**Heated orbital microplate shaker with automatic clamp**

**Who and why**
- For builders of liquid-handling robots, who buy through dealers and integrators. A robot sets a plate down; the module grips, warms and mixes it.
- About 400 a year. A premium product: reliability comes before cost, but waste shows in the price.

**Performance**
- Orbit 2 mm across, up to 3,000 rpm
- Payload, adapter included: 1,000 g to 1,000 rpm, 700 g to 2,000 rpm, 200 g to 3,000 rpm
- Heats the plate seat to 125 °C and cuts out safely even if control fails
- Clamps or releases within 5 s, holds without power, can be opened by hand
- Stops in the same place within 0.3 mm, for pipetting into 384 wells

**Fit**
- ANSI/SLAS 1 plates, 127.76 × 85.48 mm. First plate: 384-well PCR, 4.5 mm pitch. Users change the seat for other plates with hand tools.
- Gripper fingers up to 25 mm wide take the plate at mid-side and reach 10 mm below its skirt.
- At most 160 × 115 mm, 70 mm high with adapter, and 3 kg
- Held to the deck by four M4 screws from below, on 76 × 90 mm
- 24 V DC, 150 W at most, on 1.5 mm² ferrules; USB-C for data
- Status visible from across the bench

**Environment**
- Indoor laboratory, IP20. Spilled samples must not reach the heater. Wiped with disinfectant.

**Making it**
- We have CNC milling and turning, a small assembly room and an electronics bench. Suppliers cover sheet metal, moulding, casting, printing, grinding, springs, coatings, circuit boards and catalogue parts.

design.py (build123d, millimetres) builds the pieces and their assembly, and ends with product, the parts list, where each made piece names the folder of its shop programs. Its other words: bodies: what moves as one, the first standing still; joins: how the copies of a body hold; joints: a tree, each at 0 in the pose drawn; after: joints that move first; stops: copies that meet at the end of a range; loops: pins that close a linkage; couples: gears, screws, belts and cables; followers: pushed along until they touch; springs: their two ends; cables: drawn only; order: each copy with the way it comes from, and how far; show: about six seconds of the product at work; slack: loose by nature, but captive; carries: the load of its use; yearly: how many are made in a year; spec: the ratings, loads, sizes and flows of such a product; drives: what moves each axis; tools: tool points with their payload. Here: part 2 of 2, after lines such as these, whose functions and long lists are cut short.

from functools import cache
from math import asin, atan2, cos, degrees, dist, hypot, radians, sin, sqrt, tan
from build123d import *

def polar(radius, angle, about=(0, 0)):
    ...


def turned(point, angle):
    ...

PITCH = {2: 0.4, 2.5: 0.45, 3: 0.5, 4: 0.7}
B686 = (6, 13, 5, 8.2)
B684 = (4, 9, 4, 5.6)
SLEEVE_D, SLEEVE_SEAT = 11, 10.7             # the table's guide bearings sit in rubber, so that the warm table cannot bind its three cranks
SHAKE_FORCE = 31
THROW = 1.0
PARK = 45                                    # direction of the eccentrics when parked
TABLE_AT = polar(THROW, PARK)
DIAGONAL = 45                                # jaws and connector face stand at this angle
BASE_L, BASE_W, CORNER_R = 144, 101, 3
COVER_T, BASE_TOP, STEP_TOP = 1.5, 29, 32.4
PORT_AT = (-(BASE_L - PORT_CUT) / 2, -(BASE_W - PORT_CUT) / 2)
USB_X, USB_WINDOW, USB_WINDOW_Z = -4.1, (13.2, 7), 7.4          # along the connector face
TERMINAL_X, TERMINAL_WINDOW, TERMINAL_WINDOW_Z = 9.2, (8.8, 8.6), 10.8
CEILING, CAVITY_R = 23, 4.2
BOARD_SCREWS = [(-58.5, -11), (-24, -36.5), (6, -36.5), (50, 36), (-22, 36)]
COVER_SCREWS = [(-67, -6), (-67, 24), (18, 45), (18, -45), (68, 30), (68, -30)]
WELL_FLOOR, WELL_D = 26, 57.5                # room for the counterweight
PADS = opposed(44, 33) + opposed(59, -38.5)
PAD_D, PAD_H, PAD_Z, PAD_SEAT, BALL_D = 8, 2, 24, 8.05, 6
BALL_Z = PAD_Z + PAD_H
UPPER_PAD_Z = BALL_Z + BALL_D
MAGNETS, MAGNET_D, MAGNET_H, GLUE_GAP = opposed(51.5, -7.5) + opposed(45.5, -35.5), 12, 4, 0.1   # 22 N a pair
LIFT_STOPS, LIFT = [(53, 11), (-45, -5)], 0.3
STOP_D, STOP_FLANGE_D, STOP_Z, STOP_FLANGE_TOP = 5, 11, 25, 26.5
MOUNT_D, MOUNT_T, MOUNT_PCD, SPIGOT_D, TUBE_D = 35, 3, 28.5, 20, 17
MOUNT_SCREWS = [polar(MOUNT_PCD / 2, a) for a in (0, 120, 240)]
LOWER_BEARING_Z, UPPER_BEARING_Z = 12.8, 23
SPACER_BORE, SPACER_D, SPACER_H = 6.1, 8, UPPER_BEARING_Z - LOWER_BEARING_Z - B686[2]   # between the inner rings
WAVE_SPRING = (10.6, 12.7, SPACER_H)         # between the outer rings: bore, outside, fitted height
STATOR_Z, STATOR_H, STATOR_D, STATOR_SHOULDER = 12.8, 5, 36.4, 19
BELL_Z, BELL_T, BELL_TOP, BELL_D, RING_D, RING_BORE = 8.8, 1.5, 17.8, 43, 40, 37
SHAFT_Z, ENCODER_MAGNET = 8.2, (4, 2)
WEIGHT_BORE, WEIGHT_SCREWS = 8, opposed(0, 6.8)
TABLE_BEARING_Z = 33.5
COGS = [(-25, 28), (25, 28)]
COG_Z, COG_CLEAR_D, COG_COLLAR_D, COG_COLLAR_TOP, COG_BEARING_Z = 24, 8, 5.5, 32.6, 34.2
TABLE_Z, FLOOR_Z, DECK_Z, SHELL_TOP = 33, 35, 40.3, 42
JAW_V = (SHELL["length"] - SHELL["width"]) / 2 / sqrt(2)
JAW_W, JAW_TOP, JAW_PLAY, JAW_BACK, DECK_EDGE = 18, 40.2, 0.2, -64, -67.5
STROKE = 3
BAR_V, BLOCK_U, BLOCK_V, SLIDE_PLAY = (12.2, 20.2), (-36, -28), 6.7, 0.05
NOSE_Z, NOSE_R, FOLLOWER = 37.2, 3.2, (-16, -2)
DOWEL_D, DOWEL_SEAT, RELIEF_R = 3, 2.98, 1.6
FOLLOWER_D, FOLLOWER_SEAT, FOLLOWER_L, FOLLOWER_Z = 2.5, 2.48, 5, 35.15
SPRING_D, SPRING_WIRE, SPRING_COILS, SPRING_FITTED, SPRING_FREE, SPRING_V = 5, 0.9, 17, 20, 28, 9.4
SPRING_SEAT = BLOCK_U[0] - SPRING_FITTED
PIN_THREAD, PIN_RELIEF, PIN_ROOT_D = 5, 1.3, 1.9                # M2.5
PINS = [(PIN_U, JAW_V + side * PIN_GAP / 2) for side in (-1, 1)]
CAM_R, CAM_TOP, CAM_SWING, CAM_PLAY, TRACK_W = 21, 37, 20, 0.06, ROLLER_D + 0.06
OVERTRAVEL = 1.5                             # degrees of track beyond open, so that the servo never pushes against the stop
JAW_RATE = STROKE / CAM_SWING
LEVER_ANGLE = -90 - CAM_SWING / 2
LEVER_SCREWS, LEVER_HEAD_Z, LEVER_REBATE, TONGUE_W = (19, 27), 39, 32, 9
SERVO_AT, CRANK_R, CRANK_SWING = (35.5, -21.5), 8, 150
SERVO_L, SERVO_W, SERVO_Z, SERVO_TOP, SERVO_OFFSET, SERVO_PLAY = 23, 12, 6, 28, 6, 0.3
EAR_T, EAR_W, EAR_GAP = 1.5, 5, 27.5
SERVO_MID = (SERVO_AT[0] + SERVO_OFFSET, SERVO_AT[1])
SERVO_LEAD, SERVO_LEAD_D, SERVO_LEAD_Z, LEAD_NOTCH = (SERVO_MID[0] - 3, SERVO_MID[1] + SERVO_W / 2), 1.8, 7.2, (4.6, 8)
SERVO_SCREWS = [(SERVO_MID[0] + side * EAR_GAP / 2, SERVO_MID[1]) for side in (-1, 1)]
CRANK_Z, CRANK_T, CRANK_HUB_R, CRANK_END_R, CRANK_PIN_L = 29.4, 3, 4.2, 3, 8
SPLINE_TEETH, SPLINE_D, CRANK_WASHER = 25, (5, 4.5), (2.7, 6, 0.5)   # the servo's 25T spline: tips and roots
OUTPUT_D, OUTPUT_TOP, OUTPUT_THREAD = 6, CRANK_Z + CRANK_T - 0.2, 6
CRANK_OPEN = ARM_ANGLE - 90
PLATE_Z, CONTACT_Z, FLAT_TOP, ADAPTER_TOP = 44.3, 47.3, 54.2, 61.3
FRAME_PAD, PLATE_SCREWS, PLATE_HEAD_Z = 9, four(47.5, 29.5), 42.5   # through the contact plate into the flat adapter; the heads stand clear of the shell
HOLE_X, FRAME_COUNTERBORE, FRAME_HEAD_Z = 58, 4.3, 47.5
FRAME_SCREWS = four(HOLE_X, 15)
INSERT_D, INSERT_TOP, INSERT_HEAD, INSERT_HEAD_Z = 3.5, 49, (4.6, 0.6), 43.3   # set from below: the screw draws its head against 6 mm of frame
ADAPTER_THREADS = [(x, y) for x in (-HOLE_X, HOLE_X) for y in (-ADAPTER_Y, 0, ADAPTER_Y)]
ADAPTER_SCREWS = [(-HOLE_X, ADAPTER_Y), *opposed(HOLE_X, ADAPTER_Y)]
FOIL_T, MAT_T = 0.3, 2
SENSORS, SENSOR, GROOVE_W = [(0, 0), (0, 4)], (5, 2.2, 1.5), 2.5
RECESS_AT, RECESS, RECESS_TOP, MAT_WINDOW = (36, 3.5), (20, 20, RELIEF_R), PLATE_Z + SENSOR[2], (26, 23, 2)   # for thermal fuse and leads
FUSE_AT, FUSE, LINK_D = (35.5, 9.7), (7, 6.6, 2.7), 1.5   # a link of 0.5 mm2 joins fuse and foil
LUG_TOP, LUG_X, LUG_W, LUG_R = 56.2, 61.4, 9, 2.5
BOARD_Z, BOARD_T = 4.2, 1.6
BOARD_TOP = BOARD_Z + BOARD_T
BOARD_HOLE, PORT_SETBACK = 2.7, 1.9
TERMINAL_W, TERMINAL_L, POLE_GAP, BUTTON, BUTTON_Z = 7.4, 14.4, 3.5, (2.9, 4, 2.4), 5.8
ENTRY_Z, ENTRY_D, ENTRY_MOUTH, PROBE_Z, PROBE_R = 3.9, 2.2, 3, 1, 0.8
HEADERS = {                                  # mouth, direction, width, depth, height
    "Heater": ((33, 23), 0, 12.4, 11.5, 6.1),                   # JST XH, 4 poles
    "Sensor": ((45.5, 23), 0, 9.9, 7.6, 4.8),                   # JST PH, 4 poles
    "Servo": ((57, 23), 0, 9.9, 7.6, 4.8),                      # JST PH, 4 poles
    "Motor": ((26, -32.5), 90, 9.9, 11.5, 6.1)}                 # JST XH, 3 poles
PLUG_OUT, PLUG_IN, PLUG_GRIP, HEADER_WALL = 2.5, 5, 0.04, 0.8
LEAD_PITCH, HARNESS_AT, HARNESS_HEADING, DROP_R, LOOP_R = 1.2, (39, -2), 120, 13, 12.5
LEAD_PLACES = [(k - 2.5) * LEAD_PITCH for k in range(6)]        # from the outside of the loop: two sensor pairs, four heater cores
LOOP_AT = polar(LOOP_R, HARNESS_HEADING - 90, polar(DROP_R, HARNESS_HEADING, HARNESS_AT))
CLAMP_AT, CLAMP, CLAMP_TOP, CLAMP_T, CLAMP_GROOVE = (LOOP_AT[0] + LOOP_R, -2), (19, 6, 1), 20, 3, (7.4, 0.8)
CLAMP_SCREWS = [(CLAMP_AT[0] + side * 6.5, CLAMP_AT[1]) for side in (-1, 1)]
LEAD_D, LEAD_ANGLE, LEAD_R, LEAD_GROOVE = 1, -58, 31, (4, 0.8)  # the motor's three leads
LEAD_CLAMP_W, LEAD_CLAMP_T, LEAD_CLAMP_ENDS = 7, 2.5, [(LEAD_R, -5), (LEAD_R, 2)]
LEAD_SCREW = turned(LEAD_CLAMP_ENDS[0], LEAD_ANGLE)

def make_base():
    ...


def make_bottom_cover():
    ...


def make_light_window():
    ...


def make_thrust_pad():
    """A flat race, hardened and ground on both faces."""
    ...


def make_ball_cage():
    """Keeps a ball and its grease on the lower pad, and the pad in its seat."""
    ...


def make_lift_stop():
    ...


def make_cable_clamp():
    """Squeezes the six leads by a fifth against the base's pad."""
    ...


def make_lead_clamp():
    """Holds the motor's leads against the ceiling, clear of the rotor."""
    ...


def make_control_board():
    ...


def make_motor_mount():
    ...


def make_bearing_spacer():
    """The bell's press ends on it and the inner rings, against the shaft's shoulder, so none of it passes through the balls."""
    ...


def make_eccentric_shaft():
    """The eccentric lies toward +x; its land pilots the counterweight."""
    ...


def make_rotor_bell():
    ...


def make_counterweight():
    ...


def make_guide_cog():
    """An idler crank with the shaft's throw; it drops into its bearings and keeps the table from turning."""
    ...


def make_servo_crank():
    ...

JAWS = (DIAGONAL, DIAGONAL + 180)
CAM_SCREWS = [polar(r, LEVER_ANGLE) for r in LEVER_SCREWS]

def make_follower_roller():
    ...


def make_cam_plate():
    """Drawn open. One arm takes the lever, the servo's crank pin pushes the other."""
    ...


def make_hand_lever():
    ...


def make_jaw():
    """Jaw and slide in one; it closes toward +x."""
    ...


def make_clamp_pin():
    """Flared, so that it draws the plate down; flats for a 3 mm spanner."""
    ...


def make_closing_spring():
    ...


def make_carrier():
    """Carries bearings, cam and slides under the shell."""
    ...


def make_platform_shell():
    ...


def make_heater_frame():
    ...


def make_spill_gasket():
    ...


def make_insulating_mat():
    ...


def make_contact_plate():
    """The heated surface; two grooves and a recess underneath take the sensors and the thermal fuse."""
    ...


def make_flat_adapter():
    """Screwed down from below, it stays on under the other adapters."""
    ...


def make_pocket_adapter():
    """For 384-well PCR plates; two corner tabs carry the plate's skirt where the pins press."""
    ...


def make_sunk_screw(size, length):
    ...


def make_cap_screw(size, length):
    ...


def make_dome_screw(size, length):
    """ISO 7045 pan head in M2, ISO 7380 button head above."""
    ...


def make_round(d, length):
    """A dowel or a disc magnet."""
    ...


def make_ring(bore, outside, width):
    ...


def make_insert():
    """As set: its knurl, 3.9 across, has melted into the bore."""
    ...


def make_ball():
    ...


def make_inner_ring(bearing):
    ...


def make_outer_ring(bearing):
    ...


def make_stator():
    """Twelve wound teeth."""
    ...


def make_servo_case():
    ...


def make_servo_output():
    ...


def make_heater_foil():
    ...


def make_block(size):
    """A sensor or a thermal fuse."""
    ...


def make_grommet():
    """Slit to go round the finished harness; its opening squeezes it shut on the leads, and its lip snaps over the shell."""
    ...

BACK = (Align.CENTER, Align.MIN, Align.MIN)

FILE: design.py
def make_usb_socket():
    """USB Type-C receptacle: mouth 8.34 x 2.56, tongue 6.69 x 0.7."""
    with BuildPart() as socket:
        with BuildSketch(Plane.XZ):
            with Locations((0, 1.63)):
                RectangleRounded(8.94, 3.26, 1.5)
        extrude(amount=-7.3)
        with BuildSketch(Plane.XZ):
            with Locations((0, 1.63)):
                RectangleRounded(8.34, 2.56, 1.2)
        extrude(amount=-6.2, mode=Mode.SUBTRACT)
        with Locations((0, 1.5, 1.28)):
            Box(6.69, 5, 0.7, align=BACK)
    return socket.part


def make_power_terminal():
    """Two-pole push-in terminal for DIN 46228 ferrules, 1.5 mm2 x 8."""
    with BuildPart() as terminal:
        Box(TERMINAL_W, TERMINAL_L, BUTTON_Z + BUTTON[2], align=BACK)
        with Locations(*[(side * POLE_GAP / 2, 0, BUTTON_Z) for side in (-1, 1)]):
            Box(*BUTTON, align=BACK, mode=Mode.SUBTRACT)
        with Locations(Plane.XZ), Locations(*[(side * POLE_GAP / 2, ENTRY_Z) for side in (-1, 1)]):
            CounterSinkHole(ENTRY_D / 2, ENTRY_MOUTH / 2, TERMINAL_L - 1.5, 40)
        with BuildSketch(Plane.XZ):          # for a test probe
            with Locations((0, PROBE_Z)):
                Circle(PROBE_R)
                Rectangle(2 * PROBE_R, PROBE_R, align=(Align.CENTER, Align.MIN), mode=Mode.INTERSECT)
        extrude(amount=-TERMINAL_L / 2, mode=Mode.SUBTRACT)
    return terminal.part


def make_terminal_button():
    with BuildPart() as button:
        Box(*BUTTON, align=BACK)
    return button.part


def plug_section(name, grip=0):
    """A plug's outline across its header, with the key that lets it in one way only."""
    _, _, width, _, height = HEADERS[name]
    with BuildSketch(Plane.XZ) as sketch:
        with Locations((0, height / 2)):
            Rectangle(width - 2 * HEADER_WALL + grip, height - 2 * HEADER_WALL)
        with Locations((0, height - HEADER_WALL)):
            Rectangle(2, HEADER_WALL)
    return sketch.sketch


def make_header(name):
    with BuildPart() as header:
        Box(*HEADERS[name][2:], align=BACK)
        extrude(plug_section(name), -PLUG_IN, mode=Mode.SUBTRACT)
    return header.part


def make_plug(name):
    with BuildPart() as plug:
        extrude(plug_section(name, PLUG_GRIP), -PLUG_IN)
        extrude(plug_section(name, PLUG_GRIP), PLUG_OUT)
    return plug.part


# ---- Places

def at(point=(0, 0), z=0, turn=0, flip=False):
    return Location((*point, z)) * Rotation(0, 0, turn) * Rotation(180 * flip, 0, 0)


def on_port(x):
    along, inward = polar(x, -DIAGONAL), polar(PORT_SETBACK, DIAGONAL)
    return PORT_AT[0] + along[0] + inward[0], PORT_AT[1] + along[1] + inward[1]


def on_board(name):
    return at(HEADERS[name][0], BOARD_TOP, HEADERS[name][1])


def table_point(point, z):
    return [point[0] + TABLE_AT[0], point[1] + TABLE_AT[1], z]


TABLE = at(TABLE_AT)
ROTOR = at(turn=PARK)
CRANK = at(SERVO_AT, turn=CRANK_OPEN)
TERMINAL = at(on_port(TERMINAL_X), BOARD_TOP, -DIAGONAL)
JAW_PLACES = [TABLE * at(turn=jaw) for jaw in JAWS]
SPRING_Z = FLOOR_Z + SPRING_D / 2
BALLS = [(*polar(THROW / 2, PARK, p), BALL_Z + BALL_D / 2) for p in PADS]

if __name__ == "__main__":
    inner_686, outer_686 = make_inner_ring(B686), make_outer_ring(B686)
    inner_684, outer_684 = make_inner_ring(B684), make_outer_ring(B684)
    places_686 = [at(z=LOWER_BEARING_Z), at(z=UPPER_BEARING_Z), at(TABLE_AT, TABLE_BEARING_Z)]
    places_684 = [place for cog in COGS for place in (at(cog, COG_Z), at(cog, COG_Z + B684[2]), TABLE * at(cog, COG_BEARING_Z))]
    pad, cog, jaw, pin, spring = make_thrust_pad(), make_guide_cog(), make_jaw(), make_clamp_pin(), make_closing_spring()
    magnet, follower, sensor, button = make_round(MAGNET_D, MAGNET_H), make_round(FOLLOWER_D, FOLLOWER_L), make_block(SENSOR), make_terminal_button()
    ball, cage, stop, roller = make_ball(), make_ball_cage(), make_lift_stop(), make_follower_roller()
    short_screw, insert, sleeve = make_sunk_screw(2, 4), make_insert(), make_ring(B684[1] - PLUG_GRIP, SLEEVE_D, B684[2])
    assembly = Compound(children=[
        at() * make_base(),  # Base-1
        at() * make_bottom_cover(),  # Bottom cover-1
        *[at(p, flip=True) * make_sunk_screw(2.5, 6) for p in COVER_SCREWS],  # Cover screw
        at() * make_light_window(),  # Light window-1
        *[at(p, PAD_Z) * pad for p in PADS],  # Thrust pad
        *[TABLE * at(p, UPPER_PAD_Z) * pad for p in PADS],  # Thrust pad
        *[at(p) * cage for p in PADS],  # Ball cage
        *[Location(centre) * ball for centre in BALLS],  # Support ball
        *[TABLE * at(p) * stop for p in LIFT_STOPS],  # Lift stop
        *[TABLE * at(p, STOP_Z, flip=True) * make_dome_screw(3, 14) for p in LIFT_STOPS],  # Lift stop screw
        *[at(p, STEP_TOP - MAGNET_H) * magnet for p in MAGNETS],  # Hold-down magnet
        *[TABLE * at(p, TABLE_Z) * magnet for p in MAGNETS],  # Hold-down magnet
        at(z=BOARD_Z) * make_control_board(),  # Control board-1
        *[at(p, BOARD_Z, flip=True) * make_dome_screw(2.5, 6) for p in BOARD_SCREWS],  # Board screw
        at(on_port(USB_X), BOARD_TOP, -DIAGONAL) * make_usb_socket(),  # USB socket-1
        TERMINAL * make_power_terminal(),  # Power terminal-1
        *[TERMINAL * at((side * POLE_GAP / 2, 0), BUTTON_Z) * button for side in (-1, 1)],  # Terminal button
        on_board("Heater") * make_header("Heater"),  # Heater header-1
        on_board("Heater") * make_plug("Heater"),  # Heater plug-1
        *[on_board(name) * make_header(name) for name in ("Sensor", "Servo")],  # Signal header
        *[on_board(name) * make_plug(name) for name in ("Sensor", "Servo")],  # Signal plug
        on_board("Motor") * make_header("Motor"),  # Motor header-1
        on_board("Motor") * make_plug("Motor"),  # Motor plug-1
        at(CLAMP_AT) * make_cable_clamp(),  # Cable clamp-1
        *[at(p, CLAMP_TOP - CLAMP_T, flip=True) * make_dome_screw(3, 6) for p in CLAMP_SCREWS],  # Cable clamp screw
        at(turn=LEAD_ANGLE) * make_lead_clamp(),  # Lead clamp-1
        at(LEAD_SCREW, CEILING - LEAD_CLAMP_T, flip=True) * make_cap_screw(3, 6),  # Lead clamp screw-1
        at() * make_motor_mount(),  # Motor mount-1
        *[at(p, WELL_FLOOR) * make_sunk_screw(3, 6) for p in MOUNT_SCREWS],  # Motor screw
        at() * make_stator(),  # Motor stator-1
        at(z=STATOR_Z) * make_ring(RING_BORE, RING_D, BELL_TOP - STATOR_Z),  # Motor magnet ring-1
        at() * make_rotor_bell(),  # Rotor bell-1
        at() * make_bearing_spacer(),  # Bearing spacer-1
        at(z=UPPER_BEARING_Z - SPACER_H) * make_ring(*WAVE_SPRING),  # Bearing preload spring-1
        *[place * inner_686 for place in places_686],  # Shaft bearing inner
        *[place * outer_686 for place in places_686],  # Shaft bearing outer
        ROTOR * make_eccentric_shaft(),  # Eccentric shaft-1
        at(z=SHAFT_Z) * make_round(*ENCODER_MAGNET),  # Encoder magnet-1
        ROTOR * make_counterweight(),  # Counterweight-1
        *[ROTOR * at(p, STEP_TOP) * short_screw for p in WEIGHT_SCREWS],  # Counterweight screw
        *[at(p, turn=PARK) * cog for p in COGS],  # Guide cog
        *[place * inner_684 for place in places_684],  # Guide bearing inner
        *[place * outer_684 for place in places_684],  # Guide bearing outer
        at(SERVO_AT) * make_servo_case(),  # Servo case-1
        CRANK * make_servo_output(),  # Servo output-1
        *[at(p, WELL_FLOOR + EAR_T) * make_dome_screw(2, 4) for p in SERVO_SCREWS],  # Servo screw
        CRANK * make_servo_crank(),  # Servo crank-1
        CRANK * at((CRANK_R, 0), CRANK_Z) * make_round(DOWEL_D, CRANK_PIN_L),  # Crank pin-1
        CRANK * at(z=CRANK_Z + CRANK_T) * make_ring(*CRANK_WASHER),  # Crank washer-1
        CRANK * at(z=CRANK_Z + CRANK_T + CRANK_WASHER[2]) * make_dome_screw(2.5, 5),  # Crank screw-1
        TABLE * make_carrier(),  # Carrier-1
        *[TABLE * at(p, COG_BEARING_Z) * sleeve for p in COGS],  # Bearing sleeve
        TABLE * at(HARNESS_AT) * make_grommet(),  # Grommet-1
        TABLE * make_cam_plate(),  # Cam plate-1
        TABLE * at(turn=LEVER_ANGLE) * make_hand_lever(),  # Hand lever-1
        *[TABLE * at(p, LEVER_HEAD_Z) * short_screw for p in CAM_SCREWS],  # Lever screw
        *[place * jaw for place in JAW_PLACES],  # Jaw
        *[place * at(FOLLOWER, FOLLOWER_Z) * follower for place in JAW_PLACES],  # Follower pin
        *[place * at(FOLLOWER) * roller for place in JAW_PLACES],  # Follower roller
        *[place * at(p, turn=-DIAGONAL) * pin for place in JAW_PLACES for p in PINS],  # Clamp pin
        *[place * Location((SPRING_SEAT, SPRING_V, SPRING_Z), (0, 90, 0)) * spring for place in JAW_PLACES],  # Closing spring
        TABLE * make_platform_shell(),  # Platform shell-1
        TABLE * make_insulating_mat(),  # Insulating mat-1
        TABLE * make_heater_frame(),  # Heater frame-1
        *[TABLE * at(p) * insert for p in ADAPTER_THREADS],  # Adapter insert
        *[TABLE * at(p, FRAME_HEAD_Z) * make_cap_screw(2, 12) for p in FRAME_SCREWS],  # Frame screw
        TABLE * make_spill_gasket(),  # Spill gasket-1
        TABLE * make_contact_plate(),  # Contact plate-1
        *[TABLE * at(p, PLATE_HEAD_Z, flip=True) * make_sunk_screw(2, 8) for p in PLATE_SCREWS],  # Plate screw
        TABLE * make_heater_foil(),  # Heater foil-1
        *[TABLE * at(p, PLATE_Z) * sensor for p in SENSORS],  # Temperature sensor
        TABLE * at(FUSE_AT, RECESS_TOP - FUSE[2]) * make_block(FUSE),  # Thermal fuse-1
        TABLE * make_flat_adapter(),  # Flat adapter-1
        TABLE * make_pocket_adapter(),  # Pocket adapter-1
        *[TABLE * at(p, LUG_TOP) * make_sunk_screw(2.5, 10) for p in ADAPTER_SCREWS],  # Adapter screw
    ])


# ---- The product

def made(name, material, finish, **more):
    return {name: {"folder": name.lower().replace(" ", "_"), "material": material, "finish": finish, **more}}


def screw(name):
    return {"bought": name, "finish": "stainless steel"}


def thread(male, point, z0, z1):
    return {"male": male, "d": 2.5, "pitch": PITCH[2.5], "from": [*point, z0], "to": [*point, z1]}


def unit(bought, finish, material, grams, **more):
    return {"bought": bought, "finish": finish, "material": material, "grams": grams, **more}


def copies(name, *numbers):
    return [f"{name}-{n}" for n in numbers]


def every(name, count):
    return copies(name, *range(1, count + 1))


def bearing(name, n):
    return [f"{name} bearing inner-{n}", f"{name} bearing outer-{n}"]


def put(names, way=(0, 0, 1), travel=40):
    return {"put": [names] if isinstance(names, str) else names, "from": list(way), "travel": travel}


def way_of(angle):
    return [*polar(1, angle), 0]


def spring_end(jaw, u):
    return table_point(turned((u, SPRING_V), jaw), SPRING_Z)


def plug_end(name):
    """Where a cable enters its plug, and its direction there."""
    mouth, turn, _, _, height = HEADERS[name]
    return ["base", [*polar(PLUG_OUT, turn - 90, mouth), BOARD_TOP + height / 2], way_of(turn + 90)]


def grommet_point(place, z):
    return table_point(polar(place, HARNESS_HEADING - 90, HARNESS_AT), z)


def harness_lead(place, name, pole, colour):
    """Out of the heater's recess, down through the grommet, round the loop to the clamp, and with a slack turn to its pole of the plug."""
    body, (x, y, z), way = plug_end(name)
    radius, height, (u, v), half = LOOP_R - place, CLAMP_TOP - CLAMP_GROOVE[1] / 2, CLAMP_AT, CLAMP[1] / 2
    loop = [[body, [*polar(radius, angle, LOOP_AT), height], way_of(angle - 90)] for angle in (HARNESS_HEADING + 90, 140, 70, 0)]
    clamped = [[body, [u - place, v + end * half, height], [0, -1, 0]] for end in (1, -1)]
    turn = (height - z) / 2
    slack = [[body, [u - place, v - half - turn, z + turn], BELOW], [body, [u - place, v - half, z], way], [body, [x + pole, y, z], way]]
    return {"d": LEAD_D, "finish": f"{colour} PTFE", "through": [
        ["table", recess_point(place), way_of(HARNESS_HEADING + 180)], *[["table", grommet_point(place, top), BELOW] for top in (SHELL_TOP, TABLE_Z)], *loop, *clamped, *slack]}


def phase_lead(side, colour):
    """From the winding over the bell's rim, through the lead clamp, and back down to its pole of the plug."""
    body, (x, y, z), way = plug_end("Motor")
    y, angle, top = y + 2.5 * side, LEAD_ANGLE + 4 * side, CEILING - MOUNT_T
    clamped = [[body, [*turned((LEAD_R + end * LEAD_CLAMP_W / 2, 1.2 * side), LEAD_ANGLE), CEILING - LEAD_GROOVE[1] / 2], way_of(LEAD_ANGLE)] for end in (-1, 1)]
    return {"d": LEAD_D, "finish": f"{colour} rubber", "through": [
        [body, [*polar(STATOR_D / 2 - 1.4, angle), top - 1], way_of(angle)], *clamped,
        [body, [x, y, top], [1, 0, 0]], [body, [x + (top - z) / 2, y, (top + z) / 2], BELOW], [body, [x, y, z], way]]}


def recess_point(place):
    """Where a lead has turned level under the contact plate."""
    return [*polar(RECESS_Z - SHELL_TOP, HARNESS_HEADING, grommet_point(place, 0)), RECESS_Z]


def recess_lead(start, end, colour, arrives, leaves=HARNESS_HEADING, d=LEAD_D):
    return {"d": d, "finish": f"{colour} PTFE", "through": [["table", start, way_of(leaves)], ["table", end, way_of(arrives)]]}


def sensor_lead(place, sensor):
    lead = recess_lead(recess_point(place), table_point((RECESS_AT[0] - RECESS[0] / 2, sensor[1]), RECESS_Z), "white", 180)
    lead["through"].append(["table", table_point((sensor[0] + SENSOR[0] / 2, sensor[1]), RECESS_Z), way_of(180)])
    return lead


def fuse_end(side):
    return table_point((FUSE_AT[0] + side * FUSE[0] / 4, FUSE_AT[1] - FUSE[1] / 2), RECESS_TOP - FUSE[2] / 2)


def foil_pad(side, d=LEAD_D):
    return table_point((RECESS_AT[0] + side * (RECESS[0] / 2 + 1.5), FUSE_AT[1] - 2), PLATE_Z - FOIL_T - d / 2)


Z_AXIS, BELOW = [0, 0, 1], [0, 0, -1]
RECESS_Z = PLATE_Z + SENSOR[2] / 2
LOWER_PADS, UPPER_PADS = copies("Thrust pad", 1, 2, 3, 4), copies("Thrust pad", 5, 6, 7, 8)
BASE_MAGNETS, TABLE_MAGNETS = copies("Hold-down magnet", 1, 2, 3, 4), copies("Hold-down magnet", 5, 6, 7, 8)
STAINLESS, ALUMINIUM, SATIN = "stainless steel 303", "aluminium 6061-T6", "#e9eaec anodised aluminium"
MOTOR = "frameless brushless outrunner motor 40 x 8, 24 V 30 W, 55 mN m"
SERVO = "metal-geared micro servo 23 x 12 x 22 with position feedback, 180 degrees, 6 V 3 W, 250:1, 0.5 N m"
TERMINAL_BLOCK = "push-in PCB terminal, 2 poles, pitch 3.5, 1.5 mm2, 17 A"

product = {
    "name": "Heated microplate shaker with automatic clamp",
    "yearly": 400,
    "pieces": {
        **made("Base", STAINLESS, "#cfcdca stainless steel"),
        **made("Bottom cover", "aluminium 5052-H32", SATIN),
        **made("Light window", "PC", "#7c8288 plastic"),
        **made("Thrust pad", "bearing steel 100Cr6", "steel"),
        **made("Ball cage", "acetal (POM)", "black plastic"),
        **made("Lift stop", STAINLESS, "stainless steel"),
        **made("Cable clamp", "acetal (POM)", "black plastic"),
        **made("Lead clamp", "acetal (POM)", "black plastic"),
        **made("Control board", "FR4", "green plastic"),
        **made("Motor mount", STAINLESS, "stainless steel"),
        **made("Bearing spacer", STAINLESS, "stainless steel"),
        **made("Eccentric shaft", STAINLESS, "stainless steel"),
        **made("Rotor bell", "alloy steel 42CrMo4", "blackened steel"),
        **made("Counterweight", "brass C360", "brass"),
        **made("Guide cog", STAINLESS, "stainless steel"),
        **made("Servo crank", STAINLESS, "stainless steel"),
        **made("Carrier", ALUMINIUM, "black anodised"),
        **made("Cam plate", "phosphor bronze", "#2a2622 bronze"),
        **made("Follower roller", "alloy steel 42CrMo4", "blackened steel"),
        **made("Hand lever", "acetal (POM)", "black plastic"),
        **made("Jaw", STAINLESS, "#9a8f88 steel", threads=[thread(False, p, JAW_TOP, TABLE_Z) for p in PINS]),
        **made("Clamp pin", "stainless steel 420", "stainless steel", threads=[thread(True, (0, 0), JAW_TOP - PIN_RELIEF, JAW_TOP - PIN_THREAD)]),
        **made("Closing spring", "spring steel", "steel"),
        **made("Platform shell", ALUMINIUM, "#f4f5f7 paint"),
        **made("Insulating mat", "felt", "white felt"),   # silica aerogel felt, good to 650 C
        **made("Heater frame", "PPS-GF40", "black plastic"),
        **made("Spill gasket", "silicone", "black rubber"),
        **made("Contact plate", ALUMINIUM, "aluminium"),
        **made("Flat adapter", ALUMINIUM, SATIN),
        **made("Pocket adapter", ALUMINIUM, SATIN),
        "Motor stator": unit(MOTOR, "copper", "steel", 38),
        "Motor magnet ring": unit(MOTOR, "steel", "steel", 8),
        "Servo case": unit(SERVO, "black plastic", "aluminium", 17),
        "Servo output": unit(SERVO, "steel", "steel", 2, threads=[thread(False, (0, 0), OUTPUT_TOP, OUTPUT_TOP - OUTPUT_THREAD)]),
        "Heater foil": unit("etched polyimide foil heater 102 x 66, 24 V 105 W", "#c8781e plastic", "polyimide", 5),
        "Temperature sensor": unit("Pt1000 temperature sensor, class A, 5 x 2.2", "white plastic", "ceramic", 0.1),
        "Thermal fuse": unit("radial thermal fuse 7 x 6.6 x 2.7, 160 C 7 A, holding 135 C", "black plastic", "ceramic", 0.4),
        "Grommet": unit("slit silicone grommet 13 x 7 for six leads of 1 mm", "black rubber", "silicone", 1),
        "Bearing sleeve": unit("NBR sleeve 9 x 11 x 4, 70 Shore A", "black rubber", "rubber NBR", 0.15),
        "Bearing preload spring": unit("multi-turn wave spring with shim ends 12.7 x 10.6, free height 8, 20 N at 5.2", "stainless steel", "stainless steel", 0.3),
        "USB socket": unit("USB-C receptacle, 16 pins", "steel", "steel", 1),
        "Power terminal": unit(TERMINAL_BLOCK, "#f0ead8 plastic", "PA6", 1.2),
        "Terminal button": unit(TERMINAL_BLOCK, "#f07818 plastic", "PA6", 0.05),
        "Heater header": unit("JST XH header S4B-XH-A, 2 x 3 A a pole", "white plastic", "PA6", 0.6),
        "Heater plug": unit("JST XH plug XHP-4", "white plastic", "PA6", 0.4),
        "Motor header": unit("JST XH header S3B-XH-A, 3 A", "white plastic", "PA6", 0.5),
        "Motor plug": unit("JST XH plug XHP-3", "white plastic", "PA6", 0.3),
        "Signal header": unit("JST PH header S4B-PH-K, 2 A", "white plastic", "PA6", 0.3),
        "Signal plug": unit("JST PH plug PHR-4", "white plastic", "PA6", 0.2),
        "Shaft bearing inner": {"bought": "BEARING 686"},
        "Shaft bearing outer": {"bought": "BEARING 686"},
        "Guide bearing inner": {"bought": "BEARING 684"},
        "Guide bearing outer": {"bought": "BEARING 684"},
        "Hold-down magnet": {"bought": "MAGNET 12x4"},   # grade N42SH, good to 150 C
        "Encoder magnet": {"bought": "MAGNET 4x2"},      # magnetised across its diameter
        "Crank pin": {"bought": "ISO2338 3x8"},
        "Follower pin": {"bought": "ISO2338 2.5x5"},
        "Support ball": {"bought": "BALL 6"},
        "Adapter insert": unit("headed knurled heat-set insert M2.5 x 5.7, head 4.6", "brass", "brass", 0.3, threads=[thread(False, (0, 0), INSERT_TOP, INSERT_HEAD_Z)]),
        "Crank washer": screw("ISO7089 M2.5"),
        # The clamp pins and the screws of motor, rotor, servo, lever, lift stops and heater are set with removable threadlocker
        "Cover screw": screw("ISO10642 M2.5x6"),
        "Board screw": screw("ISO7380 M2.5x6"),
        "Cable clamp screw": screw("ISO7380 M3x6"),
        "Lift stop screw": screw("ISO7380 M3x14"),
        "Lead clamp screw": screw("ISO4762 M3x6"),
        "Motor screw": screw("ISO10642 M3x6"),
        "Counterweight screw": screw("ISO10642 M2x4"),
        "Servo screw": screw("ISO7045 M2x4"),
        "Crank screw": screw("ISO7380 M2.5x5"),
        "Lever screw": screw("ISO10642 M2x4"),
        "Frame screw": screw("ISO4762 M2x12"),
        "Plate screw": screw("ISO10642 M2x8"),
        "Adapter screw": screw("ISO10642 M2.5x10"),
    },
    # The inner rings of the table's bearings, and those of the cogs, turn with their pins but slide off them
    "bodies": {
        "base": ["Base-1"],
        "rotor": ["Eccentric shaft-1", "Rotor bell-1", "Motor magnet ring-1", "Encoder magnet-1", "Counterweight-1", "Bearing spacer-1",
                  *every("Counterweight screw", 2), *every("Shaft bearing inner", 3)],
        "left cog": ["Guide cog-1", *copies("Guide bearing inner", 1, 2, 3)],
        "right cog": ["Guide cog-2", *copies("Guide bearing inner", 4, 5, 6)],
        "table": ["Carrier-1", "Shaft bearing outer-3", *copies("Guide bearing outer", 3, 6), *every("Bearing sleeve", 2), *TABLE_MAGNETS, "Grommet-1",
                  *every("Closing spring", 2), "Platform shell-1", "Insulating mat-1", "Heater frame-1", *every("Adapter insert", 6), *every("Frame screw", 4), "Contact plate-1",
                  *every("Plate screw", 4), "Heater foil-1", *every("Temperature sensor", 2), "Thermal fuse-1", "Flat adapter-1", "Pocket adapter-1",
                  *every("Adapter screw", 3), "Spill gasket-1", *UPPER_PADS, *every("Lift stop", 2), *every("Lift stop screw", 2)],
        "crank": ["Servo output-1", "Servo crank-1", "Crank pin-1", "Crank washer-1", "Crank screw-1"],
        "cam": ["Cam plate-1", "Hand lever-1", *every("Lever screw", 2)],
        "near jaw": ["Jaw-1", "Follower pin-1", *copies("Clamp pin", 1, 2)],
        "far jaw": ["Jaw-2", "Follower pin-2", *copies("Clamp pin", 3, 4)],
        "near roller": ["Follower roller-1"],
        "far roller": ["Follower roller-2"],
        **{f"ball {n}": [f"Support ball-{n}"] for n in (1, 2, 3, 4)},
    },
    "joins": [
        ["Light window-1", "Base-1", "glue"],
        *[[pad, "Base-1", "glue"] for pad in LOWER_PADS],
        *[[pad, "Carrier-1", "glue"] for pad in UPPER_PADS],
        *[[cage, "Base-1", "press"] for cage in every("Ball cage", 4)],
        *[[magnet, "Base-1", "glue"] for magnet in BASE_MAGNETS],
        *[[magnet, "Carrier-1", "glue"] for magnet in TABLE_MAGNETS],
        *[[ring, "Base-1", "glue"] for ring in copies("Guide bearing outer", 1, 2, 4, 5)],
        ["Shaft bearing outer-3", "Carrier-1", "glue"],
        *[[part, f"Bearing sleeve-{n}", "press"] for n in (1, 2) for part in (f"Guide bearing outer-{3 * n}", "Carrier-1")],
        *[[insert, "Heater frame-1", "press"] for insert in every("Adapter insert", 6)],   # knurled, and set hot
        ["Grommet-1", "Carrier-1", "press"],
        *[[ring, "Motor mount-1", "glue"] for ring in every("Shaft bearing outer", 2)],   # the compound cures under the wave spring's 20 N
        ["Rotor bell-1", "Eccentric shaft-1", "press"],
        ["Motor stator-1", "Motor mount-1", "glue"],
        ["Motor magnet ring-1", "Rotor bell-1", "glue"],
        ["Encoder magnet-1", "Eccentric shaft-1", "glue"],
        ["Crank pin-1", "Servo crank-1", "press"],
        *[[f"Follower pin-{n}", f"Jaw-{n}", "press"] for n in (1, 2)],
        *[[part, "Contact plate-1", "glue"] for part in ["Heater foil-1", "Thermal fuse-1", *every("Temperature sensor", 2)]],
        *[[part, "Control board-1", "solder"] for part in ["USB socket-1", "Power terminal-1", "Heater header-1", "Motor header-1", *every("Signal header", 2)]],
        # The plugs are held by their series' friction latches
        *[[f"{name} plug-{n}", f"{name} header-{n}", "press"] for name, n in (("Heater", 1), ("Motor", 1), ("Signal", 1), ("Signal", 2))],
    ],

    "joints": [
        {"name": "orbit", "type": "hinge", "on": "base", "moves": "rotor", "at": [0, 0, CEILING], "axis": Z_AXIS, "after": {"clamp servo": CRANK_SWING}},
        # Four pairs of magnets keep the table on its balls with 89 N besides its weight: 3.4 N m against the 1.3 N m with which the greatest load rocks it
        {"name": "table", "type": "hinge", "on": "rotor", "moves": "table", "at": [*TABLE_AT, FLOOR_Z], "axis": Z_AXIS},
        *[{"name": f"ball {n}", "type": "ball", "on": "base", "moves": f"ball {n}", "at": list(centre), "axis": Z_AXIS, "slack": True} for n, centre in enumerate(BALLS, 1)],
        *[{"name": name, "type": "hinge", "on": "base", "moves": name, "at": [*p, COG_Z + B684[2]], "axis": Z_AXIS} for name, p in zip(("left cog", "right cog"), COGS)],
        {"name": "clamp servo", "type": "hinge", "on": "base", "moves": "crank", "at": [*SERVO_AT, SERVO_TOP], "axis": BELOW, "range": [0, CRANK_SWING]},
        {"name": "cam", "type": "hinge", "on": "table", "moves": "cam", "at": [*TABLE_AT, CAM_TOP - 1], "axis": Z_AXIS, "range": [-OVERTRAVEL, CAM_SWING]},
        *[{"name": name, "type": "slide", "on": "table", "moves": name, "at": table_point(turned((SPRING_SEAT, JAW_V), jaw), SPRING_Z), "axis": way_of(jaw),
           "range": [-OVERTRAVEL * JAW_RATE, STROKE]} for name, jaw in zip(("near jaw", "far jaw"), JAWS)],
        *[{"name": f"{side} roller", "type": "hinge", "on": f"{side} jaw", "moves": f"{side} roller", "at": table_point(turned(FOLLOWER, jaw), CAM_TOP - 1), "axis": Z_AXIS}
          for side, jaw in zip(("near", "far"), JAWS)],
    ],
    "loops": [
        *[{"between": ["table", name], "at": table_point(p, COG_BEARING_Z + B684[2] / 2), "axis": Z_AXIS} for name, p in zip(("left cog", "right cog"), COGS)],
    ],
    "followers": [{"joint": "cam", "between": ["Cam plate-1", "Crank pin-1"], "toward": 1}],
    "couples": [{"follows": name, "drive": "cam", "ratio": JAW_RATE, "between": [f"Follower roller-{n}", "Cam plate-1"]} for n, name in ((1, "near jaw"), (2, "far jaw"))],
    "stops": [{"joint": "cam", "at": angle, "between": ["Cam plate-1", "Follower roller-1"]} for angle in (-OVERTRAVEL, CAM_SWING)],
    "springs": [{"copy": f"Closing spring-{n}", "from": ["table", spring_end(jaw, SPRING_SEAT)], "to": [body, spring_end(jaw, BLOCK_U[0])]}
                for n, body, jaw in zip((1, 2), ("near jaw", "far jaw"), JAWS)],
    "drives": [
        {"joint": "orbit", "by": ["Motor stator-1", "Motor magnet ring-1"], "rated": 0.055, "peak": 0.12, "speed": 18000},
        {"joint": "clamp servo", "by": ["Servo case-1", "Servo output-1"], "rated": 0.3, "peak": 0.5, "speed": 75},   # the speed that the controller allows
    ],
    "tools": [{"on": "Pocket adapter-1", "at": [*TABLE_AT, ADAPTER_TOP], "payload_kg": 1}],
    # Rails: 24 V, 6.3 A from the terminal J1 through the 8 A fuse F1 and the switch Q2, which blocks reversed poles;
    # 6 V, 3 A from the converter U2, behind the 1 A fuse F3; 3.3 V, 0.2 A from U3, fed by 6 V or by USB (J2).
    # Shaker motor, 1.3 A rated and 2.5 A peak: 3 A fuse F2, three-phase driver U4, plug J3, motor leads. Its encoder U5 sits on the board under the shaft.
    # Clamp servo, 6 V, 1 A at stall: pulse, feedback and current on the controller U1, plug J4, servo cable.
    # Heater, 24 V, 4.4 A, with the thermal fuse in series: switch Q1, plug J5, two cores of 0.2 mm2 a pole, 2.2 A each.
    # Two Pt1000 sensors: converter U6, plug J6, a twisted pair each. There is no brake, fan or stop button; the controller stops both drives on a fault.
    "cables": [
        *[harness_lead(place, "Sensor", pole, "white") for place, pole in zip(LEAD_PLACES, (2, -2))],
        *[harness_lead(place, "Heater", 2.5 * (1.5 - k), "red" if k < 2 else "black") for k, place in enumerate(LEAD_PLACES[2:])],
        *[sensor_lead(place, sensor) for place, sensor in zip(LEAD_PLACES, SENSORS)],
        *[recess_lead(recess_point(place), fuse_end(1), "red", 70) for place in LEAD_PLACES[2:4]],
        *[recess_lead(recess_point(place), foil_pad(1), "black", 10) for place in LEAD_PLACES[4:]],
        recess_lead(fuse_end(-1), foil_pad(-1, LINK_D), "red", 150, 215, LINK_D),
        *[phase_lead(side, colour) for side, colour in ((-1, "red"), (0, "yellow"), (1, "black"))],
        {"d": SERVO_LEAD_D, "finish": "black rubber", "through": [
            ["base", [*SERVO_LEAD, SERVO_LEAD_Z], [0, 1, 0]], ["base", [SERVO_MID[0] + 3, CLAMP_AT[1], BOARD_Z], way_of(DIAGONAL)], plug_end("Servo")]},
    ],
    "order": [
        put("Base-1"),
        put("Light window-1", (-1, 0, 0)),
        put([*LOWER_PADS, *BASE_MAGNETS]), put(every("Ball cage", 4)), put(every("Support ball", 4)),
        *[put(bearing("Guide", n)) for n in (1, 2, 4, 5)],
        {"group": "motor", "steps": [
            put("Motor mount-1"), put("Motor stator-1", BELOW),
            {"group": "spindle", "steps": [
                put("Eccentric shaft-1"), put(bearing("Shaft", 2), BELOW), put("Bearing spacer-1", BELOW), put("Bearing preload spring-1", BELOW), put(bearing("Shaft", 1), BELOW)]},
            put("@spindle"),
            {"group": "bell", "steps": [put("Rotor bell-1"), put("Motor magnet ring-1")]}, put("@bell", BELOW), put("Encoder magnet-1", BELOW)]},
        put("@motor", BELOW), put(every("Motor screw", 3)), put("Lead clamp-1", BELOW), put("Lead clamp screw-1", BELOW),
        put("Counterweight-1"), put(every("Counterweight screw", 2)),
        put(["Servo case-1", "Servo output-1"]), put(every("Servo screw", 2)),
        {"group": "crank", "steps": [put("Servo crank-1"), put("Crank pin-1")]}, put("@crank"), put("Crank washer-1"), put("Crank screw-1"),
        put(every("Guide cog", 2)),
        {"group": "top", "steps": [
            put("Carrier-1"), put(bearing("Shaft", 3), BELOW), put(every("Bearing sleeve", 2)), put(bearing("Guide", 3)), put(bearing("Guide", 6)),
            put([*TABLE_MAGNETS, *UPPER_PADS], BELOW), put("Cam plate-1"), put(every("Follower roller", 2)),
            *[step for n in (1, 2) for step in ({"group": f"jaw {n}", "steps": [put(f"Jaw-{n}"), put(f"Follower pin-{n}", BELOW)]}, put(f"@jaw {n}"))],
            put(every("Closing spring", 2)), put("Platform shell-1"),
            put("Hand lever-1", way_of(LEVER_ANGLE), 50), put(every("Lever screw", 2)), put("Insulating mat-1"),
            {"group": "heater", "steps": [
                put("Contact plate-1"), put(every("Temperature sensor", 2), BELOW), put("Heater foil-1", BELOW), put("Thermal fuse-1", BELOW),
                {"group": "frame", "steps": [put("Heater frame-1"), put(every("Adapter insert", 6), BELOW), put("Spill gasket-1")]},
                put("@frame", BELOW), put("Flat adapter-1"), put(every("Plate screw", 4), BELOW)]},
            put("@heater"), put(every("Frame screw", 4)), put("Grommet-1", BELOW)]},
        # The crank is turned to shut first; two rods through the lift stops' holes let the top down against the magnets, onto the shaft and then the cogs.
        put("@top"), put(every("Lift stop", 2), BELOW), put(every("Lift stop screw", 2), BELOW),
        {"group": "board", "steps": [
            put("Control board-1"), put(["USB socket-1", "Heater header-1", "Motor header-1", *every("Signal header", 2)]),
            put(["Power terminal-1", *every("Terminal button", 2)])]},
        put("@board", BELOW), put(every("Board screw", 5), BELOW),
        {"put": ["Heater plug-1", *every("Signal plug", 2)], "path": [[0, -2 * PLUG_IN, 0], [0, 0, -20]]},
        {"put": ["Motor plug-1"], "path": [[PLUG_IN + 1, 0, 0], [0, 0, -20]]},
        put("Cable clamp-1", BELOW), put(every("Cable clamp screw", 2), BELOW),
        put("Bottom cover-1", BELOW), put(every("Cover screw", 6), BELOW),
        put(every("Clamp pin", 4)), put("Pocket adapter-1"), put(every("Adapter screw", 3)),
    ],
    "show": [
        {"move": {"clamp servo": CRANK_SWING}, "seconds": 2},
        {"move": {"orbit": 2160}, "seconds": 3, "steady": True},
        {"move": {"clamp servo": 0}, "seconds": 2},
    ],
    "carries": [{"on": ["Pocket adapter-1"], "newtons": 10}],
    "spec": {
        "size": [BASE_L, BASE_W, ADAPTER_TOP],
        "grams": 2470,
        "mates": [["Base-1", "M4"]],
        "volts": 24, "watts": 150, "ip": 20,
        "hot": {"Heater foil-1": 135},
        "loads": [{"on": "Pocket adapter-1", "newtons": SHAKE_FORCE, "way": [1, 0, 0]},
                  {"on": "Clamp pin-1", "newtons": SHAKE_FORCE, "way": [0, -1, 0], "at": table_point(turned(PINS[0], JAWS[0]), LUG_TOP)}],
    },
}
